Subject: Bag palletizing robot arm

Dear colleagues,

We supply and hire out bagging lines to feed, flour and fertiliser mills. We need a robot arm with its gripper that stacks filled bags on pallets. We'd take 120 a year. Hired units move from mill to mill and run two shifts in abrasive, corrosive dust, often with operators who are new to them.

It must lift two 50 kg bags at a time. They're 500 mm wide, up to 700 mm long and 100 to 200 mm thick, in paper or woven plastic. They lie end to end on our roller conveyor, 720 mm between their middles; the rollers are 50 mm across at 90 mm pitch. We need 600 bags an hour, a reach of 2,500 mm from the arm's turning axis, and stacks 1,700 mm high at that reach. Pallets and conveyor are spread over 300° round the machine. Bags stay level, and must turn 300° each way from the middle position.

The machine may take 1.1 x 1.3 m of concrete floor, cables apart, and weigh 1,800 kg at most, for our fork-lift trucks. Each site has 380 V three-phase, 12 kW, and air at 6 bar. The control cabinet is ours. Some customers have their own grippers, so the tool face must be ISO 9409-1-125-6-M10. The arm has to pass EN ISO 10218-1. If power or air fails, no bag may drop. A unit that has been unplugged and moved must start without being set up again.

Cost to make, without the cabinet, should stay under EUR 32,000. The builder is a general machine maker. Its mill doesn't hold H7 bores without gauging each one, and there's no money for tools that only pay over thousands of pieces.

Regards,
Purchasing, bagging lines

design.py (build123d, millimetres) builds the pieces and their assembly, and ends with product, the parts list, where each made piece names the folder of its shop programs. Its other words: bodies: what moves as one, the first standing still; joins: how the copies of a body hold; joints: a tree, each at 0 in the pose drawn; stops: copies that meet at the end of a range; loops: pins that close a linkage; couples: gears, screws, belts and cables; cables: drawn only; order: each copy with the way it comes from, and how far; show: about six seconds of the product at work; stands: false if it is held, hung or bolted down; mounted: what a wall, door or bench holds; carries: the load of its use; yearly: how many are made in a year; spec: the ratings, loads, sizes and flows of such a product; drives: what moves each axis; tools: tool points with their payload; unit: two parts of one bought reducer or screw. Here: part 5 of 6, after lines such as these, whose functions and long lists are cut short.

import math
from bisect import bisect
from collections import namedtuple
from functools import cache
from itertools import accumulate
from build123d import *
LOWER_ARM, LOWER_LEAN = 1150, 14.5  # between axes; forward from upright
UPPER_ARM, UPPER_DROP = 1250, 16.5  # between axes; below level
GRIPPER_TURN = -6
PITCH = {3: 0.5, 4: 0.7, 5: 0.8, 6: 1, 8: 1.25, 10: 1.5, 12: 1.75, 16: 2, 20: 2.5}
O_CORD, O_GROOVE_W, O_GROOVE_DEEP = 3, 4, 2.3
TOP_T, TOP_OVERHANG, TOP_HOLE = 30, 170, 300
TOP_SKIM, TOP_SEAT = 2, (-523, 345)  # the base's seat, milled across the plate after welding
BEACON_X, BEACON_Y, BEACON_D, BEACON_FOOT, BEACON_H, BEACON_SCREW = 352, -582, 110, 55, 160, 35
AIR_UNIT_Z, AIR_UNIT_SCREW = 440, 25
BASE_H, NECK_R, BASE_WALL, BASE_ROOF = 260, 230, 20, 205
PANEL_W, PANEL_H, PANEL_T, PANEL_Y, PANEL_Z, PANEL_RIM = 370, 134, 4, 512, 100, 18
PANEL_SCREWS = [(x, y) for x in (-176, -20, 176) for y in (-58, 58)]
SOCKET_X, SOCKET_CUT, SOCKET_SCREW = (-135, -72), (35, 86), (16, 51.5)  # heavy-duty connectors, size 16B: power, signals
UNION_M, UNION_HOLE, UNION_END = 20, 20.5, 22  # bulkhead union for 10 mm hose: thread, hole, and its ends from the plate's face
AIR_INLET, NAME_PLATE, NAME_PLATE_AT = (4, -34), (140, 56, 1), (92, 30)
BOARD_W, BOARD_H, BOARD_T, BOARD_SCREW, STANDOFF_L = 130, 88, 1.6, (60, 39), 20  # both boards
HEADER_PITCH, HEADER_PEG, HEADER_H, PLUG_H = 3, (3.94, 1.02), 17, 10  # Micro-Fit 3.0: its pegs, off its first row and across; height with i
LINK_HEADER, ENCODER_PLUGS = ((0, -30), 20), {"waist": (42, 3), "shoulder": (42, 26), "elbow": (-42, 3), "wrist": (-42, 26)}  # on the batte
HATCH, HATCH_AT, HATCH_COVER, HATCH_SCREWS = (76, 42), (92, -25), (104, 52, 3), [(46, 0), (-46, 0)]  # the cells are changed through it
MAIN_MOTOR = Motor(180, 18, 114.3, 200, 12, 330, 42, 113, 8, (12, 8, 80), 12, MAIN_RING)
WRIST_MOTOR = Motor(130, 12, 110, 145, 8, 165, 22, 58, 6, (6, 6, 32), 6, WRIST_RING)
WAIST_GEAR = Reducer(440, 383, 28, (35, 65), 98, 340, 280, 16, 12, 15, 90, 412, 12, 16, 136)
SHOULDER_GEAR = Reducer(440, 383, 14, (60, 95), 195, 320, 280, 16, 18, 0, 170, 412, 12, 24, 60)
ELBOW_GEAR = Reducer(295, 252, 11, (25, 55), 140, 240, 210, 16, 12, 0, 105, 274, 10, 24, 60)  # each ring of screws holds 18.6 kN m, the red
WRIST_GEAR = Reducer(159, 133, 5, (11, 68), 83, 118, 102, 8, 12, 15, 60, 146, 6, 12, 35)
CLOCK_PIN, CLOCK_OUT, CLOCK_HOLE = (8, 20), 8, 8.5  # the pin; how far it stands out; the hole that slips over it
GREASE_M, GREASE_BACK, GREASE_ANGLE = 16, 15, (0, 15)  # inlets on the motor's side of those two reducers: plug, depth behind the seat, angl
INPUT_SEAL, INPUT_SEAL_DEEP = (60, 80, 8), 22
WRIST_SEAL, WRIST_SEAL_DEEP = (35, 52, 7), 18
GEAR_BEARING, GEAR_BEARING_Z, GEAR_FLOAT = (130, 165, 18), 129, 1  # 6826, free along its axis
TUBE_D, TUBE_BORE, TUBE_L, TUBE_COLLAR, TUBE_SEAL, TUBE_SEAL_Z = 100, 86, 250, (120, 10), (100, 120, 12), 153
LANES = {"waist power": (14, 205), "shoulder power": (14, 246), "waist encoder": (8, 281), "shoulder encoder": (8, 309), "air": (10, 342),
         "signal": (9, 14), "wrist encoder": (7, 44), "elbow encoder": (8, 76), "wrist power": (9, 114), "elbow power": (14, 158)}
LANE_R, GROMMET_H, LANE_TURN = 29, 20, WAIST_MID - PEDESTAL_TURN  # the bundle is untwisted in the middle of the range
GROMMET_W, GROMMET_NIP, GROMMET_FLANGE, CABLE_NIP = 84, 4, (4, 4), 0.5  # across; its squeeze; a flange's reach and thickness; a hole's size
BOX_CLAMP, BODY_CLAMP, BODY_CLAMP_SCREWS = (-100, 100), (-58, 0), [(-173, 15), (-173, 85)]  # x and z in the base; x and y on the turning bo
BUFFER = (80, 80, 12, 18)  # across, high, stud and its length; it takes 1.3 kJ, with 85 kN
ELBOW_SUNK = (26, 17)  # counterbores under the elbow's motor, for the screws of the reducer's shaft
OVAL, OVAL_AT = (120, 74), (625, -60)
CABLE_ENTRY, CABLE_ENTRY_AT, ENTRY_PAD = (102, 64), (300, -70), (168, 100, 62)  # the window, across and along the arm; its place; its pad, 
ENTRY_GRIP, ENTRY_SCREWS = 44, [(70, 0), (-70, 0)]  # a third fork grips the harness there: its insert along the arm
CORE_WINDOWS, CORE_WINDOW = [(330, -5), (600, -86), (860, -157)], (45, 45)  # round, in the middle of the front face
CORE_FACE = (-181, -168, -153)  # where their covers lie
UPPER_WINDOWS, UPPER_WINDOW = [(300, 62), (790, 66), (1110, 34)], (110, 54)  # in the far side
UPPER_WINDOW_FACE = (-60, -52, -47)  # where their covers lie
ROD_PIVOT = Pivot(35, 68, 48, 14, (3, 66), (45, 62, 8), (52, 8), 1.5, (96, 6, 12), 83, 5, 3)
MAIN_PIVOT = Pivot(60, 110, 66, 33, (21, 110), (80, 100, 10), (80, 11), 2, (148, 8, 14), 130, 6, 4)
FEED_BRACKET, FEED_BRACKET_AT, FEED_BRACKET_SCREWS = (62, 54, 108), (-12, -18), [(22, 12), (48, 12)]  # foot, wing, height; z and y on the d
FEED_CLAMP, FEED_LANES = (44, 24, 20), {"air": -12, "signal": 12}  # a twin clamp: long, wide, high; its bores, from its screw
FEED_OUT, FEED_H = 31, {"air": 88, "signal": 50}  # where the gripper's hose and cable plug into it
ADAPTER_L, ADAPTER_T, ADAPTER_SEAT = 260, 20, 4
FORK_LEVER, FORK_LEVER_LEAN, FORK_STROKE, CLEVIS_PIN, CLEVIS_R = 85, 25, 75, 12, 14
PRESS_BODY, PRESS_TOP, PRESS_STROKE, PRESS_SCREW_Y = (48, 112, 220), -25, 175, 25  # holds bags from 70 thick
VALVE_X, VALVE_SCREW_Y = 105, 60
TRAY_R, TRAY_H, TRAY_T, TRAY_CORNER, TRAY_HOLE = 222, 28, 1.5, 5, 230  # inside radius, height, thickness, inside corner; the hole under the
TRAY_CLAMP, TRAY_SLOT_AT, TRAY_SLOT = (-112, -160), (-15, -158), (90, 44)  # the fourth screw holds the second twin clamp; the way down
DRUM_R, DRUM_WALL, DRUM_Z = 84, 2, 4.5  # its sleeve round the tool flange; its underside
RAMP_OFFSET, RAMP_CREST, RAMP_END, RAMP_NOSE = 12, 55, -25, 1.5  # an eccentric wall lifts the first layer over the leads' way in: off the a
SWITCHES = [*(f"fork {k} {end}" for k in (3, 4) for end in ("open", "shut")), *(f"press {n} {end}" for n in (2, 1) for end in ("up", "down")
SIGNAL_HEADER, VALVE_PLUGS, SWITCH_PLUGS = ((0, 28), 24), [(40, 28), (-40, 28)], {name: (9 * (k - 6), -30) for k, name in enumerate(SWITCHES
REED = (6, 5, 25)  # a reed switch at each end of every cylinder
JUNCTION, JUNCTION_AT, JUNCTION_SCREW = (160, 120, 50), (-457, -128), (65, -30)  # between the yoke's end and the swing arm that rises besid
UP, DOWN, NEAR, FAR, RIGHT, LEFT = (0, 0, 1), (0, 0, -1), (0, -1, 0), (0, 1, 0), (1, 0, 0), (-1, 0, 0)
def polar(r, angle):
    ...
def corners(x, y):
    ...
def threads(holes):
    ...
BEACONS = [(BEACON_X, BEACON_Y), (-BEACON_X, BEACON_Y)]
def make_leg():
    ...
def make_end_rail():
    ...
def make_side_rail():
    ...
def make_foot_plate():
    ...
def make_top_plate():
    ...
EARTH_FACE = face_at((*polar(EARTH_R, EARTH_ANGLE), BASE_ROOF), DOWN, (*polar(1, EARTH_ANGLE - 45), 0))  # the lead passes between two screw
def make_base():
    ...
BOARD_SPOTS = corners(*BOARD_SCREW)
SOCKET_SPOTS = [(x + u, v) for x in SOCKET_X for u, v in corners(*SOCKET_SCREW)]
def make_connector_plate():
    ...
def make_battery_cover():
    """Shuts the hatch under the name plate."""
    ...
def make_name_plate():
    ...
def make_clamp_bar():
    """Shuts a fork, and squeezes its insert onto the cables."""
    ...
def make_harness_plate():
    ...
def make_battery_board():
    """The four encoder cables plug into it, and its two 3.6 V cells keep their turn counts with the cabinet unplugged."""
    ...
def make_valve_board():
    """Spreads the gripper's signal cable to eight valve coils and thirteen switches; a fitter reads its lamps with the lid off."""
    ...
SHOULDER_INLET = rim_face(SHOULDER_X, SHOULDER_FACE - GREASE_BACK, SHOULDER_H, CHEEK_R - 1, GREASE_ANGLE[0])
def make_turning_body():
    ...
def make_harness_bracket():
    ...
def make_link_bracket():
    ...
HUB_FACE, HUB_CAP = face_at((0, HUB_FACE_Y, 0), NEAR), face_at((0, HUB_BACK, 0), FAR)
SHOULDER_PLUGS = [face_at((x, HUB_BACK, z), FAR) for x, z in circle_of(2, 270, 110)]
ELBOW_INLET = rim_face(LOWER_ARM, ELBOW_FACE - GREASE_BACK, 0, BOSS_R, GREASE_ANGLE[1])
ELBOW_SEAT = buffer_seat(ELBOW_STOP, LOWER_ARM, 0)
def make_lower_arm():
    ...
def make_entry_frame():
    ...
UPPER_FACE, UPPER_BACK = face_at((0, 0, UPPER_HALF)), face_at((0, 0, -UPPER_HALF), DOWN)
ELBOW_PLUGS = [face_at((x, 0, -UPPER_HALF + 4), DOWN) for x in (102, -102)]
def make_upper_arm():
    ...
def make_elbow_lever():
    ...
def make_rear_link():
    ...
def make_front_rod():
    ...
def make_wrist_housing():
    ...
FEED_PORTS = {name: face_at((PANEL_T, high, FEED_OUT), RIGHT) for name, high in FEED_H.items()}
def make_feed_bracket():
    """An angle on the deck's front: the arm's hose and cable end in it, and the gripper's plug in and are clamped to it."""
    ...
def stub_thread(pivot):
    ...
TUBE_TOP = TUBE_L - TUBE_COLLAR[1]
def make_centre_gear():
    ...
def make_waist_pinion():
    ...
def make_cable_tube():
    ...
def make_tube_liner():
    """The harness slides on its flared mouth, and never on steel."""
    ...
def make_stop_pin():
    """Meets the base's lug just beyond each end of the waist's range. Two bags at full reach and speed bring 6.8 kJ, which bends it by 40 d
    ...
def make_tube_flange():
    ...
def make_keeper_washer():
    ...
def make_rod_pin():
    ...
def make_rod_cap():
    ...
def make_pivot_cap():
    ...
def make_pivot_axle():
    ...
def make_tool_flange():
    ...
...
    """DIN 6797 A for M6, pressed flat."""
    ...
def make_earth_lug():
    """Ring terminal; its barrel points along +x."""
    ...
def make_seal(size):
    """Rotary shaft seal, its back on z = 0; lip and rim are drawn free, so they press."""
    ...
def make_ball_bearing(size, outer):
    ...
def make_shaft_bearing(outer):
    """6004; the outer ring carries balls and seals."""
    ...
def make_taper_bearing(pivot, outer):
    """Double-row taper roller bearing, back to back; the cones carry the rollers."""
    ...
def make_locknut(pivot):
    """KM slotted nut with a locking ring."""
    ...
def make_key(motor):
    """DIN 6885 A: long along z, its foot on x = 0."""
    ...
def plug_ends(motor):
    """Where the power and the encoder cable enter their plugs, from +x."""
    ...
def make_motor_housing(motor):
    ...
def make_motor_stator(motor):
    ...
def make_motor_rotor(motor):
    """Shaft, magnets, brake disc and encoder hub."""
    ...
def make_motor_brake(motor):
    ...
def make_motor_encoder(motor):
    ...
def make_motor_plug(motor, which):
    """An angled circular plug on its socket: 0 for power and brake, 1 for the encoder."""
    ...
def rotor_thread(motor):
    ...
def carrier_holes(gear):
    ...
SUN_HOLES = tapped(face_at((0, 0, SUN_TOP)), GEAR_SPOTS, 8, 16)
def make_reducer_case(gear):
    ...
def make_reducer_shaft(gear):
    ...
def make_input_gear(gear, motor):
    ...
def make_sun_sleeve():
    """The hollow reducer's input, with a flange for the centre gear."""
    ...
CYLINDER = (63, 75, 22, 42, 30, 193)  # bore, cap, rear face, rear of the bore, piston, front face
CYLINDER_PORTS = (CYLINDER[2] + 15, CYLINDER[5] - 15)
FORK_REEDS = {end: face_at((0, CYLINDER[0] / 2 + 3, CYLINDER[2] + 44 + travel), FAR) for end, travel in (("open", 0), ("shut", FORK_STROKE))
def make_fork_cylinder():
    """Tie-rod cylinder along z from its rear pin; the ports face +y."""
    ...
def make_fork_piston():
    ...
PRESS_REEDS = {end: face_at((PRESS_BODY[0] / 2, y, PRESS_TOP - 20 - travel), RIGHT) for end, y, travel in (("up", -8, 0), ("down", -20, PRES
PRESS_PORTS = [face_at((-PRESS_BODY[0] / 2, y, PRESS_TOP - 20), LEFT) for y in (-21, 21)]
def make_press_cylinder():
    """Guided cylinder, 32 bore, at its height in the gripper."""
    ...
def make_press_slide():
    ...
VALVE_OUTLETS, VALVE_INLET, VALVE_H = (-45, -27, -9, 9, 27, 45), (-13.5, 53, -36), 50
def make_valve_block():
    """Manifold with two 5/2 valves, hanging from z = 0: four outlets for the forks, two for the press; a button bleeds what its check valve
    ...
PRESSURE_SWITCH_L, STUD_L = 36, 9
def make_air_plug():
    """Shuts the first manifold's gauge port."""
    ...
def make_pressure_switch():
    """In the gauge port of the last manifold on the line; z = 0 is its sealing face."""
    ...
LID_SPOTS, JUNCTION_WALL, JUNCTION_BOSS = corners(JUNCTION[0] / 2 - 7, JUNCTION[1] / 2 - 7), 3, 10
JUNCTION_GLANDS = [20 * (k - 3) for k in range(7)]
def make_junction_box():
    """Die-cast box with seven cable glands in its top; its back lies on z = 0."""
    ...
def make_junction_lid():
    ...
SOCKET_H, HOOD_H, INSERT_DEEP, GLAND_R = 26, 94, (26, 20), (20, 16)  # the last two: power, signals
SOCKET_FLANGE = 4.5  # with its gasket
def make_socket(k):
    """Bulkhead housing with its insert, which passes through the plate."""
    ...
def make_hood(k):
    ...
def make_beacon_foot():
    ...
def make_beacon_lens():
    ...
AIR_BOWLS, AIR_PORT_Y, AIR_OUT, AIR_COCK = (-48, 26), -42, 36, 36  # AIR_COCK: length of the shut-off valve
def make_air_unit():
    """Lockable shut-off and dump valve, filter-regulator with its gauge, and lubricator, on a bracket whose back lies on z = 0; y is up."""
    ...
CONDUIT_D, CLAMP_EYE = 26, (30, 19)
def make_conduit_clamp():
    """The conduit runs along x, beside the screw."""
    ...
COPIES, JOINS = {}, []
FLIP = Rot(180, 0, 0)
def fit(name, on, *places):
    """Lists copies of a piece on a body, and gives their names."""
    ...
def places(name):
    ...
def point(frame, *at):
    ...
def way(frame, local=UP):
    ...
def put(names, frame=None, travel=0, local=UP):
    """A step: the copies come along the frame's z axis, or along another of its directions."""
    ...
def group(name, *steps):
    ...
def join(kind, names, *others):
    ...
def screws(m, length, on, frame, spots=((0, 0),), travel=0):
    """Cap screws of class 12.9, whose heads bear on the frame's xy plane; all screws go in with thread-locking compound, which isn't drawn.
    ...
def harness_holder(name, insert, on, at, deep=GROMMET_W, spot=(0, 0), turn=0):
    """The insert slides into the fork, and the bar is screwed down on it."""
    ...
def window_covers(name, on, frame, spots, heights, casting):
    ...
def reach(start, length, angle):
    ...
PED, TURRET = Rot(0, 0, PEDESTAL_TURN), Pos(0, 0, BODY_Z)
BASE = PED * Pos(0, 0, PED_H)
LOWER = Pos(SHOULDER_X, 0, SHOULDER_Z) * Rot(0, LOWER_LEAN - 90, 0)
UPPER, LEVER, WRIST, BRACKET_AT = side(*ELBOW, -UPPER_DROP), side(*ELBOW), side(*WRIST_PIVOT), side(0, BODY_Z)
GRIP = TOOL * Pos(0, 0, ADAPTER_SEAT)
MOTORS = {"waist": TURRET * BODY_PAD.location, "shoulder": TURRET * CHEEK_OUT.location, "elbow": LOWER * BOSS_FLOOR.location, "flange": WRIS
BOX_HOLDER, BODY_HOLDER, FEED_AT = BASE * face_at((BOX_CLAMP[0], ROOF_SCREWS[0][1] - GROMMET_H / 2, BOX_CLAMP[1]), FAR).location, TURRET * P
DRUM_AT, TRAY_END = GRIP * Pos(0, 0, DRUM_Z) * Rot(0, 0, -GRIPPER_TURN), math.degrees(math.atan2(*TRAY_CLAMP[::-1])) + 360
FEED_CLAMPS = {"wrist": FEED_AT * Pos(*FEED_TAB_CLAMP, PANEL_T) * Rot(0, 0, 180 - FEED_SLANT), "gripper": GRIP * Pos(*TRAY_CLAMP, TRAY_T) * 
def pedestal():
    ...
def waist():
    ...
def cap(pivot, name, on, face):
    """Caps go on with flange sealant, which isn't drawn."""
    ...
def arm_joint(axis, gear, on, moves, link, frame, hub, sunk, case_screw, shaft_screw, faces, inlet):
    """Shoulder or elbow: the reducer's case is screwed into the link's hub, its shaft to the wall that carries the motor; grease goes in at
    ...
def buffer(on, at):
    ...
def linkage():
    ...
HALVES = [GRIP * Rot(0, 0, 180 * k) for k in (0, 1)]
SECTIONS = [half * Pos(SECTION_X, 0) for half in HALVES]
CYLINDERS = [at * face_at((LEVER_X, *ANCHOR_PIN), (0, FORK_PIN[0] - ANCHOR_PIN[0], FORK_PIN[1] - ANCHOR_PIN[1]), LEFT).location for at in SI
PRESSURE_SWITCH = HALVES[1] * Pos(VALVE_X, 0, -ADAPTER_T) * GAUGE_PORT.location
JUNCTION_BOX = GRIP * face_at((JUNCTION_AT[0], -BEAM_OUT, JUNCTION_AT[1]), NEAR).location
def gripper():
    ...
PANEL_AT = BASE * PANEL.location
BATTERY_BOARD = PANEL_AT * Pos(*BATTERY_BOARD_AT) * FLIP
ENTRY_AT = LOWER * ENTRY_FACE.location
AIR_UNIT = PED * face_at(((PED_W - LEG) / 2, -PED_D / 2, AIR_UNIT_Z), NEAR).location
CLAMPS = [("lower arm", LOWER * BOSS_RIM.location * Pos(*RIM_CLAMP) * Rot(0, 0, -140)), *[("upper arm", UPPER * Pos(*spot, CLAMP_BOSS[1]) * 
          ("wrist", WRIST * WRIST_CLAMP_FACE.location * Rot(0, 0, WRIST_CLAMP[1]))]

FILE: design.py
def fittings():
    plate, front = fit("Connector plate", "ground", PANEL_AT), PANEL_AT * Pos(0, 0, PANEL_T)
    back, hatch, sockets = BATTERY_BOARD, front * Pos(*HATCH_AT), [front * Pos(x, 0) for x in SOCKET_X]
    panel = [put(plate), put(fit("Socket", "ground", sockets[0]) + fit("Signal socket", "ground", sockets[1]), front, 40), screws(4, 8, "ground", front * Pos(0, 0, SOCKET_FLANGE), SOCKET_SPOTS), put(fit("Air inlet", "ground", front * Pos(*AIR_INLET)), front, 30),
             put(fit("Air inlet nut", "ground", PANEL_AT * Pos(*AIR_INLET) * FLIP), back, 30),
             put(fit("Standoff", "ground", *[back * Pos(*s) for s in BOARD_SPOTS]), back, 15), put(fit("Battery board", "ground", back * Pos(0, 0, STANDOFF_L)), back, 30),
             screws(3, 6, "ground", back * Pos(0, 0, STANDOFF_L + BOARD_T), BOARD_SPOTS), put(join("glue", fit("Name plate", "ground", front * Pos(*NAME_PLATE_AT)), *plate), front, 10)]
    beacons, entry = [BASE * Pos(*s, TOP_SKIM) for s in BEACONS], ENTRY_AT
    return [group("panel", *panel), put(["@panel"], front, 60), screws(5, 12, "ground", front, PANEL_SCREWS),
            put(fit("Battery cover", "ground", hatch), front, 10), screws(4, 8, "ground", hatch * Pos(0, 0, HATCH_COVER[2]), HATCH_SCREWS), put(fit("Plug hood", "ground", sockets[0]) + fit("Signal hood", "ground", sockets[1]), front, 40),
            put(join("press", fit("Beacon grommet", "ground", *[at * Pos(0, 0, -TOP_T) * FLIP for at in beacons]), "Top plate-1"), BASE, 20, DOWN),
            harness_holder("Entry frame", "Entry grommet", "lower arm", entry, ENTRY_GRIP), put(["@entry frame"], entry, 25), screws(8, 35, "lower arm", entry * Pos(0, 0, GROMMET_H), ENTRY_SCREWS),
            window_covers("Lower window cover", "lower arm", LOWER, CORE_WINDOWS, CORE_FACE, "Lower arm-1"),
            window_covers("Upper window cover", "upper arm", UPPER, UPPER_WINDOWS, UPPER_WINDOW_FACE, "Upper arm-1"),
            *[put(fit("Beacon foot", "ground", at) + fit("Beacon lens", "ground", at), BASE, 30) for at in beacons],
            *[screws(5, 40, "ground", at * Pos(0, 0, -TOP_T) * FLIP, [(BEACON_SCREW, 0), (-BEACON_SCREW, 0)]) for at in beacons],
            put(fit("Air unit", "ground", AIR_UNIT), AIR_UNIT, 30), screws(6, 10, "ground", AIR_UNIT * Pos(0, 0, 3), [(AIR_UNIT_SCREW, 0), (-AIR_UNIT_SCREW, 0)]),
            *[step for on, at in CLAMPS for step in (put(fit("Conduit clamp", on, at), at, 30), screws(8, 16, on, at * Pos(0, 0, 4)))]]


ORDER = [*pedestal(), *waist(),
         *arm_joint("shoulder", SHOULDER_GEAR, "turret", "lower arm", "Lower arm", LOWER, HUB_FACE, 0, 60, 75, SHOULDER_PLUGS, SHOULDER_INLET), *cap(ROD_PIVOT, "Rod", "lower arm", LOWER * HUB_CAP.location), buffer("lower arm", LOWER * ELBOW_SEAT.location),
         *arm_joint("elbow", ELBOW_GEAR, "lower arm", "upper arm", "Upper arm", UPPER, UPPER_FACE, ELBOW_SUNK[1], 50, 55, ELBOW_PLUGS, ELBOW_INLET), *linkage(), *gripper(), *fittings()]


# ================================================================ cables and hoses
GREY, DARK, HOSE = "#d4d4d0 plastic", "black rubber", "#e8e2c8 plastic"
SERVICE_LOOP = [((-68, -424), 0), ((85, -414), 18), ((161, -294), 90), ((101, -233), 180), ((41, -300), 270)]  # places and headings; it lets the connector plate come 300 off the base
DRUM_ENTRY = {"air": ((95, 16, 32), (-0.3, -1, -0.65)), "signal": ((94, 0, 42), (-0.4, -1, -1.3))}  # place and heading of each lead on its way into the drum
CONDUIT_LANES = {"air": (0, -6), "wrist power": (-6, 1), "wrist encoder": (1, 7), "signal": (7, 1)}


def leg(on, frame, *stations):
    """Stations of a cable on one body: (place, heading) in a frame."""
    return [[on, point(frame, *at), way(frame, Vector(heading).normalized())] for at, heading in stations]


def cable(d, finish, *legs):
    return {"d": d, "finish": finish, "through": [station for stations in legs for station in stations]}


def from_socket(k, u, v):
    return leg("ground", PANEL_AT, ((SOCKET_X[k] + u, v, PANEL_T - INSERT_DEEP[k]), DOWN))


def on_board(spot, high, heading):
    return leg("ground", BATTERY_BOARD, ((*spot, STANDOFF_L + BOARD_T + high), heading))


def service_loop(level, lane, first=0, last=None):
    """Stations of the slack that lies in the connector box; lane: how far to the right of its middle line."""
    return leg("ground", BASE, *[((*reach(spot, lane, heading - 90), level), (*polar(1, heading), 0)) for spot, heading in SERVICE_LOOP[first:last]])


def harness(name, *legs):
    """From the connector plate round the service loop, and through two clamps with 0.8 m between them for the waist's twist; then on."""
    (d, angle), (axis, *kind) = LANES[name], name.split()
    finish = HOSE if name == "air" else GREY if axis in ("waist", "shoulder", "elbow") else DARK
    (x, y), (u, v), (out, high) = polar(LANE_R, angle + LANE_TURN), polar(LANE_R, angle), BOX_CLAMP
    level, lane, ends = high - 1.3 * y, math.copysign(9, x), (-GROMMET_FLANGE[1], GROMMET_H + GROMMET_FLANGE[1])
    if name == "air":
        start = leg("ground", PANEL_AT, ((*AIR_INLET, PANEL_T - UNION_END + 16), DOWN), ((*AIR_INLET, PANEL_T - UNION_END), DOWN)) + service_loop(level, lane, 1)
    elif kind == ["encoder"]:
        start = on_board(ENCODER_PLUGS[axis], PLUG_H, UP) + service_loop(level, lane, 2)
    else:
        start = from_socket(name == "signal", lane, level - PANEL_Z) + service_loop(level, lane, name == "signal")
    return cable(d, finish, start, leg("ground", BOX_HOLDER, (((x - lane + SERVICE_LOOP[-1][0][0] - out) / 2, 1.15 * y, lane - 68), LEFT), *[((x, y, z), UP) for z in ends]),
                 leg("ground", BASE, ((x + out / 2, -188, 80 - y), (0.62, 1, -0.3)), ((x, -88, 60 - y), FAR), ((x, y, 160), UP), ((x, y, BASE_ROOF + TUBE_TOP), UP)),
                 leg("turret", BODY_HOLDER, *[((BODY_CLAMP[0] + u, BODY_CLAMP[1] + v, z), UP) for z in ends]), *legs)


def into_plug(on, axis, which, size=MAIN_MOTOR):
    return leg(on, MOTORS[axis], (plug_ends(size)[which], LEFT))


def up_lower_arm(name):
    """A loop behind the shoulder, clear of its stops; through the clamp in the far side, and up the hollow to the elbow motor's recess."""
    z, (s, mid), (u, v) = ARM_LANES[name], CABLE_ENTRY_AT, polar(LANE_R, LANES[name][1])
    return (leg("turret", TURRET, ((BODY_CLAMP[0] + u + 24, 120, 440 - v), (0.3, 1, 0)), ((70, 245 - u, 450 - v), (1, 0.2, 0.1))) + leg("lower arm", LOWER, ((s - 130, 225, mid + z), (0.8, -0.6, -0.3)))
            + leg("lower arm", ENTRY_AT * entry_lane(name).location, ((0, 0, 16), DOWN), ((0, 0, -16), DOWN))
            + leg("lower arm", LOWER, ((440, -42, mid + 1.1 * z), (1, -0.35, 0)), ((OVAL_AT[0], -114, OVAL_AT[1] + 1.1 * z), (1, -0.33, 0.1)), ((820, -166, 1.1 * z - 25), (1, -0.2, 0.2)), ((LOWER_ARM - 148, -190, 1.1 * z), RIGHT)))


def conduit(u=0, v=0):
    """From the elbow along the upper arm to the wrist, clamped on both sides of each pivot, with slack between; u and v: a lane inside it."""
    eye = lambda k, x, heading: leg(*CLAMPS[k], ((x, CLAMP_EYE[0] + u * heading[0], CLAMP_EYE[1] + v), heading))
    return (eye(0, -30, RIGHT) + eye(0, 14, RIGHT) + leg("upper arm", UPPER, ((380, u - 20, 390 + v), (1, -0.1, 0))) + eye(1, -14, RIGHT) + eye(1, 14, RIGHT)
            + leg("upper arm", UPPER, ((965, 20 + u, 95 + v), (1, -0.35, 0))) + eye(2, 14, LEFT) + eye(2, -14, LEFT)
            + leg("wrist", WRIST, ((35, u - 38, 122 + v), (1, -0.08, 0.1))) + eye(3, -14, RIGHT) + eye(3, 20, RIGHT))


def to_wrist(name):
    u, v = CONDUIT_LANES[name]
    r, z = 112 + u, 50 + v
    return (up_lower_arm(name) + leg("lower arm", MOTORS["elbow"], ((*polar(r, 135), z), (1, 1, 0.1)), ((0, r, z), RIGHT), ((*polar(r + 4, 45), z + 6), (1, -0.8, 0.2)), ((160 + u, -40, z + 22), (0.15, -1, 0)))
            + conduit(u, v))


def feed_port(name):
    return FEED_AT * FEED_PORTS[name].location


def into_bracket(name, end):
    return leg("wrist", WRIST, ((300, FEED_BRACKET_AT[1] + FEED_H[name], 128), RIGHT)) + leg("wrist", feed_port(name), ((0, 0, -UNION_END - 10), UP), ((0, 0, end), UP))


def onto_gripper(name, start):
    """The gripper's own lead: an arch in front of the wrist down to its clamp there, round the drum, back along the tray's rim to the second clamp, and down.
    It is clamped so that the loop leaves the ramp's crest. At a whole turn one way the drum is all but empty; at a whole turn the other way, it holds nearly a turn and a half.
    The hose is polyurethane and the cable is chain cable, both for moving bends of five diameters."""
    e, z, r, lane = 14 * (name == "air"), TRAY_T + (5 if name == "air" else 14.5), LANES[name][0] / 2, FEED_LANES[name]
    inner, outer, bend, level = RAMP_OFFSET + RAMP_R + r, TRAY_R - r - 2, RAMP_CREST - GRIPPER_TURN, DRUM_GROOVES[name] + r
    through = lambda on: leg(on, FEED_CLAMPS[on] * feed_lane(name).location, *[((0, 0, s * FEED_CLAMP[1] / 2), UP) for s in (-1, 1)])
    wound = lambda centre, radius, angle: ((*reach(centre, radius + r, angle), level), (*polar(1, angle - 90), 0))
    wrap = [*[wound((0, 0), DRUM_R, a) for a in (RAMP_END, (RAMP_END + RAMP_CREST - 180) / 2)], *[wound(RAMP_CENTRE, RAMP_R, RAMP_CREST + a) for a in range(180, -1, -45)]]
    middle, span, fall = polar((inner + outer) / 2, bend), (outer - inner) / 2, (DRUM_Z + level - z) / 3
    turn = [((*reach(middle, span, bend + a), DRUM_Z + level - k * fall), (*polar(span, bend + a + 90), -fall * (k > 0))) for k, a in enumerate(range(-135, 0, 45))]
    rim = [((*polar(outer, a), z), (*polar(1, a + 90), 0)) for a in (bend + (TRAY_END - bend) * k / 4 for k in range(4))]
    return (leg("wrist", feed_port(name), ((0, 0, start), UP), ((0, 0, WRIST_PLUG_H + 5), UP))
            + leg("wrist", WRIST, ((374 + e, 105 + 1.5 * e, -132 - e), FAR), ((402 + e / 2, 160 + e, -98), (1, 0, 0.8)), ((440 + e, 90, -76), (0, -1, -0.1)), ((402 + e / 2, 8 - e, -88 - e), (-1, -1.1, 0)))
            + through("wrist") + leg("wrist", DRUM_AT, DRUM_ENTRY[name], *wrap) + leg("gripper", GRIP, *turn, *rim)
            + through("gripper") + leg("gripper", GRIP, ((TRAY_SLOT_AT[0] - 10, TRAY_SLOT_AT[1] - 0.6 * lane, 0), (1, 0.3, -0.9))))


def into_box(k, plug, u=0, v=0):
    """Through gland k of the junction box, and in one arc to a plug on the board."""
    x, top = JUNCTION_GLANDS[k] + u, JUNCTION[1] / 2
    inside, end = (x, top - 6, 32 + v), (*plug, JUNCTION_BOSS + BOARD_T + 6)
    chord = (Vector(end) - Vector(inside)).normalized()
    return leg("gripper", JUNCTION_BOX, ((x + 45 + u, top + 62 + 2 * v, -15), (-1, 0, 0.8)), ((x, top + 16, 32 + v), NEAR), (inside, NEAR), (end, chord * (-2 * chord.Y) - Vector(NEAR)))


def gripper_hoses(n):
    half, at = HALVES[n], SECTIONS[n]
    port = lambda k, end: leg(f"cylinder {2 * n + k + 1}", CYLINDERS[2 * n + k], ((0, CYLINDER[1] / 2 + 20, CYLINDER_PORTS[end]), NEAR))
    press_port = lambda k: leg("gripper", at * PRESS_PORTS[k].location, ((0, 0, 20), DOWN))
    over = lambda x, y, z: leg("gripper", half, ((x, y, z), RIGHT))
    ends = [over(370, -100, -30) + port(0, 0), press_port(0), port(1, 1), over(270, 2, -20) + over(370, 0, 0) + port(0, 1), press_port(1), port(1, 0)]
    return [cable(8, DARK, leg("gripper", half, ((VALVE_X + 42, y, -ADAPTER_T - 30), RIGHT)), end) for y, end in zip(VALVE_OUTLETS, ends)]


def switch_lead(name):
    """The leads of a section's forks, and those of the presses, share a gland with an insert of four holes."""
    kind, *words = name.split()
    k = SWITCHES.index(name)
    gland, (u, v) = (4, (0, 0)) if kind == "air" else ((0, 2, 6)[min(k // 4, 2)], corners(1.6, 1.6)[k % 4])
    lane = lambda x: leg("gripper", GRIP, ((x, -192 + 2 * u, -88 + 2 * v + 9 * (kind == "press")), LEFT))
    if kind == "air":
        start = leg("gripper", PRESSURE_SWITCH, ((0, 0, PRESSURE_SWITCH_L), UP)) + leg("gripper", GRIP, ((-150, -150, -70), LEFT))
    elif kind == "fork":
        n = int(words[0]) - 1
        start = leg(f"cylinder {n + 1}", CYLINDERS[n] * FORK_REEDS[words[1]].location, ((0, 0, REED[1]), UP)) + (lane(200) + lane(-250) if n < 2 else [])
    else:
        n = int(words[0]) - 1
        stations = [((0, 0, REED[1]), UP)] if words[1] == "up" else [((0, REED[2] / 2, 3), FAR), ((0, PRESS_STROKE - 50, 14), FAR)]
        start = leg("gripper", SECTIONS[n] * PRESS_REEDS[words[1]].location, *stations) + (lane(300) + lane(-250) if n < 1 else [])
    return cable(3, DARK, start, into_box(gland, SWITCH_PLUGS[name], u, v))


VALVE_FEED = (VALVE_X + VALVE_INLET[0], VALVE_INLET[1] + 20, VALVE_INLET[2] - ADAPTER_T)
HOOD_END, AIR_UNIT_ENDS = PANEL_T + HOOD_H, (AIR_BOWLS[0] - 50 - AIR_COCK, AIR_BOWLS[1] + 50)
CABLES = [
    # from the cabinet and the compressor
    cable(26, DARK, leg("ground", PANEL_AT, ((SOCKET_X[0], 0, HOOD_END), UP)),
          leg("ground", PED, ((-180, -725, 720), DOWN), ((-190, -660, 500), (0.1, 0.4, -1)), ((-80, -590, 290), (1, 0.2, -0.8)), ((190, -580, 90), (1, -0.2, -0.7)), ((520, -760, 13), (1, -0.5, 0)))),
    cable(18, DARK, leg("ground", PANEL_AT, ((SOCKET_X[1], 0, HOOD_END), UP)),
          leg("ground", PED, ((-165, -755, 720), (-0.3, 0, -1)), ((-270, -710, 380), (-0.45, 0, -1)), ((-450, -700, 130), (-1, 0, -0.9)), ((-720, -700, 9), LEFT))),
    cable(10, HOSE, leg("ground", AIR_UNIT, ((AIR_UNIT_ENDS[1], AIR_PORT_Y, AIR_OUT), RIGHT)),
          leg("ground", PED, ((480, -520, 330), DOWN), ((400, -560, 160), (-1, -0.2, -0.9)), ((250, -610, 90), LEFT), ((130, -640, 220), UP), ((140, -665, 570), UP), ((50, -665, 760), (-0.5, 0.3, 1))),
          leg("ground", PANEL_AT, ((*AIR_INLET, PANEL_T + UNION_END), DOWN))),
    cable(10, HOSE, leg("ground", AIR_UNIT, ((AIR_UNIT_ENDS[0], AIR_PORT_Y, AIR_OUT), LEFT)), leg("ground", PED, ((170, -510, 345), DOWN), ((290, -620, 110), (0.7, -0.4, -1)), ((560, -680, 5), RIGHT))),
    # to the motors
    harness("waist power", leg("turret", TURRET, ((-60, -25, 470), (0.1, -0.2, 1)), ((-20, -120, 580), (0.5, -0.8, 0.3)), ((50, -235, 570), (0.3, -0.7, -0.6)), ((80, -272, 490), (0, -0.1, -1))), into_plug("turret", "waist", 0)),
    harness("waist encoder", leg("turret", TURRET, ((-28, -45, 460), (0.1, -0.3, 1)), ((8, -120, 545), (0.4, -0.8, 0.3)), ((38, -200, 552), (0.2, -1, -0.3))), into_plug("turret", "waist", 1)),
    harness("shoulder encoder", leg("turret", TURRET, ((-12, -40, 450), (0.15, -0.3, 1)), ((30, -125, 515), (0.3, -1, 0)), ((52, -232, 410), DOWN), ((70, -330, 245), (0.3, -1, -0.3)), ((125, -470, 235), (0.4, -1, 0))), into_plug("turret", "shoulder", 1)),
    harness("shoulder power", leg("turret", TURRET, ((-44, -40, 465), (0.15, -0.25, 1)), ((14, -135, 562), (0.6, -0.8, 0.1)), ((62, -210, 510), (0.3, -0.5, -1)), ((75, -250, 340), (0, -0.2, -1)), ((100, -365, 225), (0.45, -1, 0))), into_plug("turret", "shoulder", 0)),
    harness("elbow power", up_lower_arm("elbow power"), leg("lower arm", MOTORS["elbow"], ((-99, -50, 62), (0.2, -0.45, 1)), ((-15, -110, 112), RIGHT), ((80, -112, 112), RIGHT), ((133, -112, 165), UP)), into_plug("lower arm", "elbow", 0)),
    harness("elbow encoder", up_lower_arm("elbow encoder"), leg("lower arm", MOTORS["elbow"], ((-108, -28, 75), (0, -0.2, 1)), ((-30, -110, 150), (1, -0.3, 0.1)), ((70, -135, 170), RIGHT), ((135, -105, 245), (0, 0.4, 1))), into_plug("lower arm", "elbow", 1)),
    harness("wrist power", to_wrist("wrist power"), leg("wrist", WRIST, ((310, 115, 165), (1, 0.1, 0)), ((360, 125, 122), DOWN)), into_plug("wrist", "flange", 0, WRIST_MOTOR)),
    harness("wrist encoder", to_wrist("wrist encoder"), leg("wrist", WRIST, ((300, 150, 140), (1, 0.3, 0)), ((348, 168, 97), DOWN)), into_plug("wrist", "flange", 1, WRIST_MOTOR)),
    cable(CONDUIT_D, "#c9c2b8 plastic", conduit()),
    # to the gripper
    harness("air", to_wrist("air"), into_bracket("air", 16 - UNION_END)), harness("signal", to_wrist("signal"), into_bracket("signal", -UNION_END)),
    cable(10, HOSE, onto_gripper("air", UNION_END - 16), leg("gripper", GRIP, ((VALVE_FEED[0], -VALVE_FEED[1], VALVE_FEED[2]), FAR))),
    cable(10, HOSE, leg("gripper", GRIP, (VALVE_FEED, FAR), ((0, 160, VALVE_FEED[2]), LEFT), ((-VALVE_FEED[0], *VALVE_FEED[1:]), NEAR))),
    cable(LANES["signal"][0], DARK, onto_gripper("signal", WRIST_PLUG_H), leg("gripper", GRIP, ((-4, -164, -45), DOWN), ((-50, -176, -82), LEFT), ((-260, -180, -20), (-1, 0, 0.2))), into_box(3, SIGNAL_HEADER[0])),
    *[cable(5, DARK, leg("gripper", GRIP, ((s * (VALVE_X - 20), -24, -ADAPTER_T - VALVE_H - 20), (-s, 0, 0)), ((20 * s - 20, -90, -90), NEAR), ((-130, -158 + 6 * s, -62), LEFT), ((-310, -180, -25 + 6 * s), (-1, -0.1, 0.4))), into_box(k, plug))
      for k, s, plug in zip((5, 1), (1, -1), VALVE_PLUGS)],
    *[switch_lead(name) for name in SWITCHES], *gripper_hoses(0), *gripper_hoses(1),
    # inside the base: the encoders' lines from the signal socket to the battery board, protective earth, and the beacons
    cable(10, DARK, from_socket(1, 0, 30), leg("ground", PANEL_AT, ((-30, 42, -62), RIGHT), ((45, 42, -65), RIGHT)), on_board(LINK_HEADER[0], HEADER_H, (0.8, 0, -1))),
    cable(5, "#7fae2a plastic", from_socket(0, -9, -34), service_loop(38, 0, 0, 4), leg("ground", BASE, ((-20, -235, 24), LEFT), ((-125, -170, 50), (-0.3, 0.6, 1))), leg("ground", BASE * EARTH_FACE.location, ((LUG_L, 0, LUG_R + 0.5), LEFT))),
    *[cable(5, DARK, from_socket(1, 9, -4 * s - 33), service_loop(12, 6 * s + 10, 1, 3), leg("ground", BASE, ((90 + 8 * s, -135, 12), (-0.6, 1, 0)), ((65 + 8 * s, -85, -35), DOWN), ((130 * s, -220, -125), (0.4 * s, -1, 0)), ((260 * s, -510, -125), (0.8 * s, -1, 0)),
                                                     ((s * BEACON_X, BEACON_Y, -40), UP), ((s * BEACON_X, BEACON_Y, TOP_SKIM), UP))) for s in (1, -1)],
]

# ================================================================ materials and catalogue entries
S235, S355, C45, ALLOY_STEEL = "mild steel S235", "structural steel S355", "steel C45", "alloy steel 42CrMo4"
GREY_IRON, DUCTILE_IRON, STAINLESS, ALUMINIUM, SHEET_ALUMINIUM = "cast iron", "ductile iron", "stainless steel 304", "aluminium 6061-T6", "aluminium 5052-H32"
ACETAL, NYLON = "acetal (POM)", "PA12"
YELLOW, BLACK, PALE, BRUSHED = "#f2c318 paint", "#26262a paint", "#d9d7cf paint", "#e4e4e0 stainless steel"
MOTOR_TORQUE, WRIST_TORQUE, MOTOR_RPM, EFFICIENCY = (48, 119), (8.3, 23), 3000, 0.85  # N m, rated and peak; top speed


def made(name, material, finish, **more):
    return {name: {"folder": name.lower().replace(" ", "_"), "material": material, "finish": finish, **more}}


def bought(name, sold_as, material, finish, grams, threads=None):
    return {name: {"bought": sold_as, "material": material, "finish": finish, "grams": grams, **({"threads": threads} if threads else {})}}


def thread(male, d, pitch, z0, z1):
    return [{"male": male, "d": d, "pitch": pitch, "from": [0, 0, z0], "to": [0, 0, z1]}]


def servo(name, size, sold_as, grams):
    parts = (("housing", "aluminium", "#1c1c20 paint"), ("stator", "electrical steel and copper", "copper"), ("rotor", "steel", "ground steel"), ("brake", "steel", "blackened steel"),
             ("encoder", "PBT", "green plastic"), ("power plug", "aluminium", "#dcdcd8 paint"), ("encoder plug", "aluminium", "#dcdcd8 paint"))
    return {k: v for (part, material, finish), g in zip(parts, grams) for k, v in bought(f"{name} motor {part}", sold_as, material, finish, g, rotor_thread(size) if part == "rotor" else None).items()}


def reducer(name, gear, sold_as, grams, finish="blackened steel"):
    last = bought(f"{name} reducer sun", sold_as, "steel", "ground steel", grams[2], threads(SUN_HOLES)) if gear is WAIST_GEAR else bought(f"{name} reducer input gear", sold_as, "steel", "ground steel", grams[2])
    return {**bought(f"{name} reducer case", sold_as, "steel", finish, grams[0]), **bought(f"{name} reducer shaft", sold_as, "steel", "ground steel", grams[1], threads(carrier_holes(gear))), **last}


def seal(name, size, grams):
    return bought(name, "rotary shaft seal {} x {} x {}, type AS, nbr".format(*size), "rubber", "black rubber", grams)


def pivot_parts(name, pivot, grams):
    sold_as = f"double-row taper roller bearing {pivot.bore} x {pivot.od} x {pivot.width}"
    return {**bought(f"{name} bearing cup", sold_as, "bearing steel 100Cr6", "ground steel", grams[0]), **bought(f"{name} bearing cones", sold_as, "bearing steel 100Cr6", "ground steel", grams[1]),
            **bought(f"{name} locknut", f"self-locking bearing nut KM{pivot.bore // 5}, M{pivot.bore} x {pivot.pitch}", "steel", "blackened steel", grams[2], thread(False, pivot.bore, pivot.pitch, 0, pivot.nut[1])),
            **seal(f"{name} seal", pivot.seal, grams[3])}


def hinge(name, on, moves, at, axis, **more):
    return {"name": name, "type": "hinge", "on": on, "moves": moves, "at": list(at), "axis": list(axis), **more}


def in_plane(spot, y=0):
    return [spot[0], y, spot[1]]


def drive(joint, motor_name, copy, ratio, torque, limit):
    """The lesser of what the motor gives through the gearing and what the reducer is rated for, or its drive is held to."""
    rated, peak = (min(round(t * ratio * EFFICIENCY, -1), most) for t, most in zip(torque, limit))
    return {"joint": joint, "by": [f"{motor_name} motor stator-{copy}", f"{motor_name} motor rotor-{copy}"], "rated": rated, "peak": peak, "speed": round(6 * MOTOR_RPM / ratio), "brake": True}


def pose(waist_at, lean, drop, flange, forks, presses):
    """Joint values for the lower arm's lean and the upper arm's drop."""
    shoulder = lean - LOWER_LEAN
    return {"waist": waist_at, "shoulder": shoulder, "elbow": drop - UPPER_DROP - shoulder, "flange": flange,
            **{f"fork stroke {k}": -FORK_STROKE * forks for k in (1, 2, 3, 4)}, **{f"press {n}": PRESS_STROKE * presses for n in (1, 2)}}


BODIES = {"ground": []}
for piece, copies in COPIES.items():
    for number, (carrier, _) in enumerate(copies, 1):
        BODIES.setdefault(carrier, []).append(f"{piece}-{number}")
ELBOW_OPEN = 90 + LOWER_LEAN - UPPER_DROP  # between the two arms

if __name__ == "__main__":
    assembly = Compound(children=[
        *[at * make_foot_plate() for at in places("Foot plate")],  # Foot plate
        *[at * make_leg() for at in places("Leg")],  # Leg
        *[at * make_end_rail() for at in places("End rail")],  # End rail
        *[at * make_side_rail() for at in places("Side rail")],  # Side rail
        *[at * make_top_plate() for at in places("Top plate")],  # Top plate
        *[at * make_floor_anchor() for at in places("Floor anchor")],  # Floor anchor
        *[at * make_turning_body() for at in places("Turning body")],  # Turning body
        *[at * make_centre_gear() for at in places("Centre gear")],  # Centre gear
        *[at * make_seal(TUBE_SEAL) for at in places("Tube seal")],  # Tube seal
        *[at * make_reducer_case(WAIST_GEAR) for at in places("Waist reducer case")],  # Waist reducer case
        *[at * make_reducer_shaft(WAIST_GEAR) for at in places("Waist reducer shaft")],  # Waist reducer shaft
        *[at * make_sun_sleeve() for at in places("Waist reducer sun")],  # Waist reducer sun
        *[at * make_o_ring(378) for at in places("O-ring 378")],  # O-ring 378
        *[at * make_dowel(*CLOCK_PIN) for at in places("Clocking pin")],  # Clocking pin
        *[at * make_ball_bearing(GEAR_BEARING, True) for at in places("Gear bearing outer ring")],  # Gear bearing outer ring
        *[at * make_ball_bearing(GEAR_BEARING, False) for at in places("Gear bearing inner ring")],  # Gear bearing inner ring
        *[at * make_stop_pin() for at in places("Stop pin")],  # Stop pin
        *[at * make_buffer() for at in places("Arm buffer")],  # Arm buffer

        *[at * make_block_buffer() for at in places("Shoulder buffer")],  # Shoulder buffer
        *[at * make_set_screw(10, 10) for at in places("Grease plug")],  # Grease plug
        *[at * make_set_screw(GREASE_M, 12) for at in places("Port plug")],  # Port plug
        *[at * make_base() for at in places("Base")],  # Base
        *[at * make_o_ring(170) for at in places("O-ring 170")],  # O-ring 170
        *[at * make_stop_sleeve() for at in places("Waist buffer")],  # Waist buffer
        *[at * make_o_ring(105) for at in places("O-ring 105")],  # O-ring 105
        *[at * make_earth_lug() for at in places("Earth lug")],  # Earth lug
        *[at * make_toothed_washer() for at in places("Toothed washer")],  # Toothed washer
        *[at * make_cable_tube() for at in places("Cable tube")],  # Cable tube
        *[at * make_tube_liner() for at in places("Tube liner")],  # Tube liner
        *[at * make_tube_flange() for at in places("Tube flange")],  # Tube flange
        *[at * make_harness_plate() for at in places("Harness plate")],  # Harness plate
        *[at * make_harness_bracket() for at in places("Harness bracket")],  # Harness bracket
        *[at * make_entry_frame() for at in places("Entry frame")],  # Entry frame
        *[at * make_clamp_bar() for at in places("Clamp bar")],  # Clamp bar
        *[at * make_harness_clamp() for at in places("Harness clamp")],  # Harness clamp
        *[at * make_locating_pin(False) for at in places("Dowel pin")],  # Dowel pin
        *[at * make_locating_pin(True) for at in places("Diamond pin")],  # Diamond pin
        *[at * make_motor_housing(MAIN_MOTOR) for at in places("Main motor housing")],  # Main motor housing
        *[at * make_motor_stator(MAIN_MOTOR) for at in places("Main motor stator")],  # Main motor stator
        *[at * make_motor_brake(MAIN_MOTOR) for at in places("Main motor brake")],  # Main motor brake
        *[at * make_motor_encoder(MAIN_MOTOR) for at in places("Main motor encoder")],  # Main motor encoder
        *[at * make_motor_plug(MAIN_MOTOR, 0) for at in places("Main motor power plug")],  # Main motor power plug
        *[at * make_motor_plug(MAIN_MOTOR, 1) for at in places("Main motor encoder plug")],  # Main motor encoder plug
        *[at * make_motor_rotor(MAIN_MOTOR) for at in places("Main motor rotor")],  # Main motor rotor
        *[at * make_key(MAIN_MOTOR) for at in places("Main motor key")],  # Main motor key
        *[at * make_waist_pinion() for at in places("Waist pinion")],  # Waist pinion
        *[at * make_keeper_washer() for at in places("Keeper washer")],  # Keeper washer
        *[at * make_o_ring(120) for at in places("O-ring 120")],  # O-ring 120
        *[at * make_reducer_case(SHOULDER_GEAR) for at in places("Shoulder reducer case")],  # Shoulder reducer case
        *[at * make_reducer_shaft(SHOULDER_GEAR) for at in places("Shoulder reducer shaft")],  # Shoulder reducer shaft
        *[at * make_input_gear(SHOULDER_GEAR, MAIN_MOTOR) for at in places("Shoulder reducer input gear")],  # Shoulder reducer input gear
        *[at * make_seal(INPUT_SEAL) for at in places("Input seal")],  # Input seal
        *[at * make_lower_arm() for at in places("Lower arm")],  # Lower arm
        *[at * make_rod_cap() for at in places("Rod cap")],  # Rod cap
        *[at * make_reducer_case(ELBOW_GEAR) for at in places("Elbow reducer case")],  # Elbow reducer case
        *[at * make_reducer_shaft(ELBOW_GEAR) for at in places("Elbow reducer shaft")],  # Elbow reducer shaft
        *[at * make_input_gear(ELBOW_GEAR, MAIN_MOTOR) for at in places("Elbow reducer input gear")],  # Elbow reducer input gear
        *[at * make_o_ring(247) for at in places("O-ring 247")],  # O-ring 247
        *[at * make_upper_arm() for at in places("Upper arm")],  # Upper arm
        *[at * make_o_ring(60) for at in places("O-ring 60")],  # O-ring 60
        *[at * make_link_bracket() for at in places("Link bracket")],  # Link bracket
        *[at * make_rod_pin() for at in places("Rod pin")],  # Rod pin
        *[at * make_elbow_lever() for at in places("Elbow lever")],  # Elbow lever
        *[at * make_seal(MAIN_PIVOT.seal) for at in places("Pivot seal")],  # Pivot seal
        *[at * make_taper_bearing(MAIN_PIVOT, True) for at in places("Pivot bearing cup")],  # Pivot bearing cup
        *[at * make_taper_bearing(MAIN_PIVOT, False) for at in places("Pivot bearing cones")],  # Pivot bearing cones
        *[at * make_pivot_axle() for at in places("Pivot axle")],  # Pivot axle
        *[at * make_locknut(MAIN_PIVOT) for at in places("Pivot locknut")],  # Pivot locknut
        *[at * make_pivot_cap() for at in places("Pivot cap")],  # Pivot cap
        *[at * make_grease_nipple() for at in places("Grease nipple")],  # Grease nipple
        *[at * make_wrist_housing() for at in places("Wrist housing")],  # Wrist housing
        *[at * make_reducer_case(WRIST_GEAR) for at in places("Wrist reducer case")],  # Wrist reducer case
        *[at * make_reducer_shaft(WRIST_GEAR) for at in places("Wrist reducer shaft")],  # Wrist reducer shaft
        *[at * make_input_gear(WRIST_GEAR, WRIST_MOTOR) for at in places("Wrist reducer input gear")],  # Wrist reducer input gear
        *[at * make_o_ring(128) for at in places("O-ring 128")],  # O-ring 128
        *[at * make_seal(WRIST_SEAL) for at in places("Wrist seal")],  # Wrist seal
        *[at * make_motor_housing(WRIST_MOTOR) for at in places("Wrist motor housing")],  # Wrist motor housing
        *[at * make_motor_stator(WRIST_MOTOR) for at in places("Wrist motor stator")],  # Wrist motor stator
        *[at * make_motor_brake(WRIST_MOTOR) for at in places("Wrist motor brake")],  # Wrist motor brake
        *[at * make_motor_encoder(WRIST_MOTOR) for at in places("Wrist motor encoder")],  # Wrist motor encoder
        *[at * make_motor_plug(WRIST_MOTOR, 0) for at in places("Wrist motor power plug")],  # Wrist motor power plug
        *[at * make_motor_plug(WRIST_MOTOR, 1) for at in places("Wrist motor encoder plug")],  # Wrist motor encoder plug
        *[at * make_motor_rotor(WRIST_MOTOR) for at in places("Wrist motor rotor")],  # Wrist motor rotor
        *[at * make_key(WRIST_MOTOR) for at in places("Wrist motor key")],  # Wrist motor key
        *[at * make_o_ring(115) for at in places("O-ring 115")],  # O-ring 115
        *[at * make_hose_drum() for at in places("Hose drum")],  # Hose drum
        *[at * make_drum_clip() for at in places("Drum clip")],  # Drum clip
        *[at * make_tool_flange() for at in places("Tool flange")],  # Tool flange
        *[at * make_dowel(10, 24) for at in places("Flange dowel")],  # Flange dowel
        *[at * make_feed_bracket() for at in places("Feed bracket")],  # Feed bracket
        *[at * make_wrist_socket() for at in places("Wrist socket")],  # Wrist socket
        *[at * make_bulkhead_nut(4) for at in places("Wrist socket nut")],  # Wrist socket nut
        *[at * make_wrist_plug() for at in places("Wrist plug")],  # Wrist plug
        *[at * make_rear_link() for at in places("Rear link")],  # Rear link
        *[at * make_seal(ROD_PIVOT.seal) for at in places("Rod seal")],  # Rod seal
        *[at * make_taper_bearing(ROD_PIVOT, True) for at in places("Rod bearing cup")],  # Rod bearing cup
        *[at * make_taper_bearing(ROD_PIVOT, False) for at in places("Rod bearing cones")],  # Rod bearing cones
        *[at * make_locknut(ROD_PIVOT) for at in places("Rod locknut")],  # Rod locknut
        *[at * make_front_rod() for at in places("Front rod")],  # Front rod
        *[at * make_cross_plate() for at in places("Cross plate")],  # Cross plate
        *[at * make_shaft_bearing(True) for at in places("Shaft bearing outer ring")],  # Shaft bearing outer ring
        *[at * make_shaft_bearing(False) for at in places("Shaft bearing inner ring")],  # Shaft bearing inner ring
        *[at * make_tine_bar() for at in places("Tine bar")],  # Tine bar
        *[at * make_tine() for at in places("Tine")],  # Tine
        *[at * make_rocking_shaft() for at in places("Rocking shaft")],  # Rocking shaft
        *[at * make_fork_lever() for at in places("Fork lever")],  # Fork lever
        *[at * make_set_screw(6, 16) for at in places("Set screw")],  # Set screw
        *[at * make_clevis_bush() for at in places("Clevis bush")],  # Clevis bush
        *[at * make_swing_arm() for at in places("Swing arm")],  # Swing arm
        *[at * make_beam() for at in places("Beam")],  # Beam
        *[at * make_yoke() for at in places("Yoke")],  # Yoke
        *[at * make_spring_pin(30) for at in places("Spring pin")],  # Spring pin
        *[at * make_spring_pin(40) for at in places("Long spring pin")],  # Long spring pin
        *[at * make_press_bridge() for at in places("Press bridge")],  # Press bridge
        *[at * make_press_cylinder() for at in places("Press cylinder")],  # Press cylinder
        *[at * make_press_slide() for at in places("Press slide")],  # Press slide
        *[at * make_press_plate() for at in places("Press plate")],  # Press plate
        *[at * make_button_screw() for at in places("Button screw")],  # Button screw
        *[at * make_cylinder_anchor() for at in places("Cylinder anchor")],  # Cylinder anchor
        *[at * make_fork_cylinder() for at in places("Fork cylinder")],  # Fork cylinder
        *[at * make_fork_piston() for at in places("Fork piston")],  # Fork piston
        *[at * make_shoulder_screw() for at in places("Clevis screw")],  # Clevis screw
        *[at * make_anchor_washer() for at in places("Anchor washer")],  # Anchor washer
        *[at * make_adapter_plate() for at in places("Adapter plate")],  # Adapter plate
        *[at * make_hose_tray() for at in places("Hose tray")],  # Hose tray
        *[at * make_feed_clamp() for at in places("Feed clamp")],  # Feed clamp
        *[at * make_valve_block() for at in places("Valve block")],  # Valve block
        *[at * make_pressure_switch() for at in places("Pressure switch")],  # Pressure switch
        *[at * make_air_plug() for at in places("Air plug")],  # Air plug
        *[at * make_junction_box() for at in places("Junction box")],  # Junction box
        *[at * make_valve_board() for at in places("Valve board")],  # Valve board
        *[at * make_junction_lid() for at in places("Junction box lid")],  # Junction box lid
        *[at * make_connector_plate() for at in places("Connector plate")],  # Connector plate
        *[at * make_socket(0) for at in places("Socket")],  # Socket
        *[at * make_socket(1) for at in places("Signal socket")],  # Signal socket
        *[at * make_air_inlet() for at in places("Air inlet")],  # Air inlet
        *[at * make_bulkhead_nut(6) for at in places("Air inlet nut")],  # Air inlet nut
        *[at * make_standoff() for at in places("Standoff")],  # Standoff
        *[at * make_battery_board() for at in places("Battery board")],  # Battery board
        *[at * make_battery_cover() for at in places("Battery cover")],  # Battery cover
        *[at * make_name_plate() for at in places("Name plate")],  # Name plate
        *[at * make_hood(0) for at in places("Plug hood")],  # Plug hood
        *[at * make_hood(1) for at in places("Signal hood")],  # Signal hood
        *[at * make_beacon_grommet() for at in places("Beacon grommet")],  # Beacon grommet
        *[at * make_entry_grommet() for at in places("Entry grommet")],  # Entry grommet
        *[at * make_window_cover(CORE_WINDOW) for at in places("Lower window cover")],  # Lower window cover
        *[at * make_window_cover(UPPER_WINDOW) for at in places("Upper window cover")],  # Upper window cover
        *[at * make_beacon_foot() for at in places("Beacon foot")],  # Beacon foot
        *[at * make_beacon_lens() for at in places("Beacon lens")],  # Beacon lens
        *[at * make_air_unit() for at in places("Air unit")],  # Air unit
        *[at * make_conduit_clamp() for at in places("Conduit clamp")],  # Conduit clamp
        *[at * make_screw(3, 6) for at in places("Screw M3x6")],  # Screw M3x6
        *[at * make_screw(4, 8) for at in places("Screw M4x8")],  # Screw M4x8
        *[at * make_screw(4, 12) for at in places("Screw M4x12")],  # Screw M4x12
        *[at * make_screw(5, 12) for at in places("Screw M5x12")],  # Screw M5x12
        *[at * make_screw(5, 16) for at in places("Screw M5x16")],  # Screw M5x16
        *[at * make_screw(5, 40) for at in places("Screw M5x40")],  # Screw M5x40
        *[at * make_screw(6, 10) for at in places("Screw M6x10")],  # Screw M6x10
        *[at * make_screw(6, 12) for at in places("Screw M6x12")],  # Screw M6x12
        *[at * make_screw(6, 20) for at in places("Screw M6x20")],  # Screw M6x20
        *[at * make_screw(6, 25) for at in places("Screw M6x25")],  # Screw M6x25
        *[at * make_screw(6, 35) for at in places("Screw M6x35")],  # Screw M6x35
        *[at * make_screw(6, 70) for at in places("Screw M6x70")],  # Screw M6x70
        *[at * make_screw(8, 16) for at in places("Screw M8x16")],  # Screw M8x16
        *[at * make_screw(8, 25) for at in places("Screw M8x25")],  # Screw M8x25
        *[at * make_screw(8, 30) for at in places("Screw M8x30")],  # Screw M8x30
        *[at * make_screw(8, 35) for at in places("Screw M8x35")],  # Screw M8x35
        *[at * make_screw(8, 45) for at in places("Screw M8x45")],  # Screw M8x45
        *[at * make_screw(10, 25) for at in places("Screw M10x25")],  # Screw M10x25
        *[at * make_screw(10, 35) for at in places("Screw M10x35")],  # Screw M10x35
        *[at * make_screw(10, 40) for at in places("Screw M10x40")],  # Screw M10x40
        *[at * make_screw(10, 50) for at in places("Screw M10x50")],  # Screw M10x50
        *[at * make_screw(12, 30) for at in places("Screw M12x30")],  # Screw M12x30
        *[at * make_screw(12, 35) for at in places("Screw M12x35")],  # Screw M12x35
        *[at * make_screw(12, 45) for at in places("Screw M12x45")],  # Screw M12x45
        *[at * make_screw(12, 50) for at in places("Screw M12x50")],  # Screw M12x50
        *[at * make_screw(12, 60) for at in places("Screw M12x60")],  # Screw M12x60
        *[at * make_screw(16, 55) for at in places("Screw M16x55")],  # Screw M16x55
        *[at * make_screw(16, 60) for at in places("Screw M16x60")],  # Screw M16x60
        *[at * make_screw(16, 75) for at in places("Screw M16x75")],  # Screw M16x75
        *[at * make_screw(20, 65) for at in places("Screw M20x65")],  # Screw M20x65
    ])

product = {
    "name": "Four-axis bag palletizing robot with two-bag fork gripper",
    "yearly": 120,
    "pieces": {
        **made("Foot plate", S235, BLACK),
        **made("Leg", S235, BLACK),
        **made("End rail", S235, BLACK),
        **made("Side rail", S235, BLACK),
        **made("Top plate", S235, BLACK),
        **made("Base", GREY_IRON, YELLOW),
        **made("Connector plate", S235, YELLOW),
        **made("Battery cover", S235, YELLOW),
        **made("Name plate", SHEET_ALUMINIUM, "grey anodised aluminium"),
        **made("Battery board", "FR4", "green plastic"),
        **made("Cable tube", S355, "blackened steel"),
        **made("Tube flange", S235, "blackened steel"),
        **made("Turning body", DUCTILE_IRON, YELLOW),
        **made("Centre gear", ALLOY_STEEL, "blackened steel"),
        **made("Waist pinion", ALLOY_STEEL, "blackened steel"),
        **made("Keeper washer", C45, "zinc steel"),
        **made("Link bracket", DUCTILE_IRON, YELLOW),
        **made("Lower arm", DUCTILE_IRON, YELLOW),
        **made("Upper arm", DUCTILE_IRON, YELLOW),
        **made("Elbow lever", DUCTILE_IRON, YELLOW),
        **made("Rear link", DUCTILE_IRON, YELLOW),
        **made("Front rod", DUCTILE_IRON, YELLOW),
        **made("Wrist housing", DUCTILE_IRON, YELLOW),
        **made("Pivot axle", ALLOY_STEEL, "blackened steel", threads=[stub_thread(MAIN_PIVOT)]),
        **made("Rod pin", ALLOY_STEEL, "blackened steel", threads=[stub_thread(ROD_PIVOT)]),
        **made("Pivot cap", C45, YELLOW),
        **made("Rod cap", C45, YELLOW),
        **made("Tool flange", C45, "blackened steel"),
        **made("Adapter plate", ALUMINIUM, PALE),
        **made("Hose tray", SHEET_ALUMINIUM, "black anodised aluminium"),
        **made("Hose drum", NYLON, "#f2c318 plastic"),
        **made("Yoke", ALUMINIUM, PALE),
        **made("Beam", ALUMINIUM, PALE),
        **made("Cross plate", ALUMINIUM, PALE),
        **made("Press bridge", ALUMINIUM, PALE),
        **made("Rocking shaft", C45, "zinc steel"),
        **made("Swing arm", ALUMINIUM, "#b8242c paint"),
        **made("Fork lever", S355, "zinc steel"),
        **made("Cylinder anchor", S355, "zinc steel"),
        **made("Anchor washer", ALUMINIUM, "white paint"),
        **made("Tine bar", STAINLESS, BRUSHED),
        **made("Tine", STAINLESS, BRUSHED),
        **made("Press plate", STAINLESS, BRUSHED),
        **made("Valve board", "FR4", "green plastic"),
        **made("Stop pin", S355, "blackened steel"),
        **made("Tube liner", ACETAL, "white plastic"),
        **made("Harness plate", ALUMINIUM, "aluminium"),
        **made("Harness bracket", ALUMINIUM, YELLOW),
        **made("Entry frame", ALUMINIUM, YELLOW),
        **made("Clamp bar", ALUMINIUM, "aluminium"),
        **made("Feed bracket", S235, "zinc steel"),
        **servo("Main", MAIN_MOTOR, "AC servo motor 7.5 kW 380 V, 48 N m at 1500 rpm, 3000 rpm at most, 180 flange, 24 V spring brake 72 N m, 17-bit absolute encoder, thermal protector in the winding", (8200, 13000, 9200, 4000, 300, 200, 100)),
        **servo("Wrist", WRIST_MOTOR, "AC servo motor 1.3 kW 380 V, 8.3 N m at 1500 rpm, 3000 rpm at most, 130 flange, 24 V spring brake, 17-bit absolute encoder, thermal protector in the winding", (2200, 2800, 1800, 1200, 200, 120, 80)),
        **reducer("Waist", WAIST_GEAR, "hollow cycloidal reducer 320C, 35.6:1, 3136 N m, with main bearings and seal", (32000, 41000, 6500)),
        **reducer("Shoulder", SHOULDER_GEAR, "cycloidal reducer 900N, 248:1, 9000 N m, with main bearings and seal", (64000, 90500, 2500), YELLOW),
        **reducer("Elbow", ELBOW_GEAR, "cycloidal reducer 380N, 162:1, 3724 N m, with main bearings and seal", (13000, 29200, 1800), YELLOW),
        **reducer("Wrist", WRIST_GEAR, "cycloidal reducer 42N, 81:1, 412 N m, with main bearings and seal", (3400, 3000, 400), YELLOW),
        **pivot_parts("Rod", ROD_PIVOT, (300, 430, 55, 28)),
        **pivot_parts("Pivot", MAIN_PIVOT, (1000, 1500, 170, 70)),
        **seal("Tube seal", TUBE_SEAL, 95), **seal("Input seal", INPUT_SEAL, 42), **seal("Wrist seal", WRIST_SEAL, 19),
        **bought("Gear bearing outer ring", "ball bearing 6826, 130 x 165 x 18", "bearing steel 100Cr6", "ground steel", 380),
        **bought("Gear bearing inner ring", "ball bearing 6826, 130 x 165 x 18", "bearing steel 100Cr6", "ground steel", 450),
        "Shaft bearing outer ring": {"bought": "BEARING 6004"}, "Shaft bearing inner ring": {"bought": "BEARING 6004"},
        **{name: {"bought": f"ORING {name.split()[1]}x{O_CORD}"} for name in COPIES if name.startswith("O-ring")},
        **bought("Main motor key", "parallel key DIN 6885 A 12 x 8 x 80", "steel C45", "ground steel", 58),
        **bought("Wrist motor key", "parallel key DIN 6885 A 6 x 6 x 32", "steel C45", "ground steel", 9),
        **bought("Dowel pin", "hardened and ground locating dowel pin DIN 6321 B 20 x 25, round, shank n6", "steel", "ground steel", 76),
        **bought("Diamond pin", "hardened and ground locating dowel pin DIN 6321 C 20 x 25, relieved, shank n6", "steel", "ground steel", 52),
        **bought("Clocking pin", "hardened dowel pin ISO 8734 8 x 20", "steel", "ground steel", 8),
        **bought("Spring pin", "slotted spring pin ISO 8752 6 x 30, heavy duty", "spring steel", "blackened steel", 4),
        **bought("Long spring pin", "slotted spring pin ISO 8752 6 x 40, heavy duty", "spring steel", "blackened steel", 5.3),
        **bought("Flange dowel", "hardened dowel pin ISO 8734 10 x 24", "steel", "ground steel", 15),
        **bought("Floor anchor", "bonded floor anchor M16 with nut and washer", "steel", "zinc steel", 120),
        **bought("Waist buffer", "polyurethane sleeve 55 x 63 x 28, 90 Shore A", "polyurethane", "black rubber", 25),
        **bought("Arm buffer", "polyurethane stop buffer 80 x 80, 90 Shore A, M12 stud", "polyurethane", "black rubber", 600, thread(True, BUFFER[2], PITCH[BUFFER[2]], 0, -BUFFER[3])),
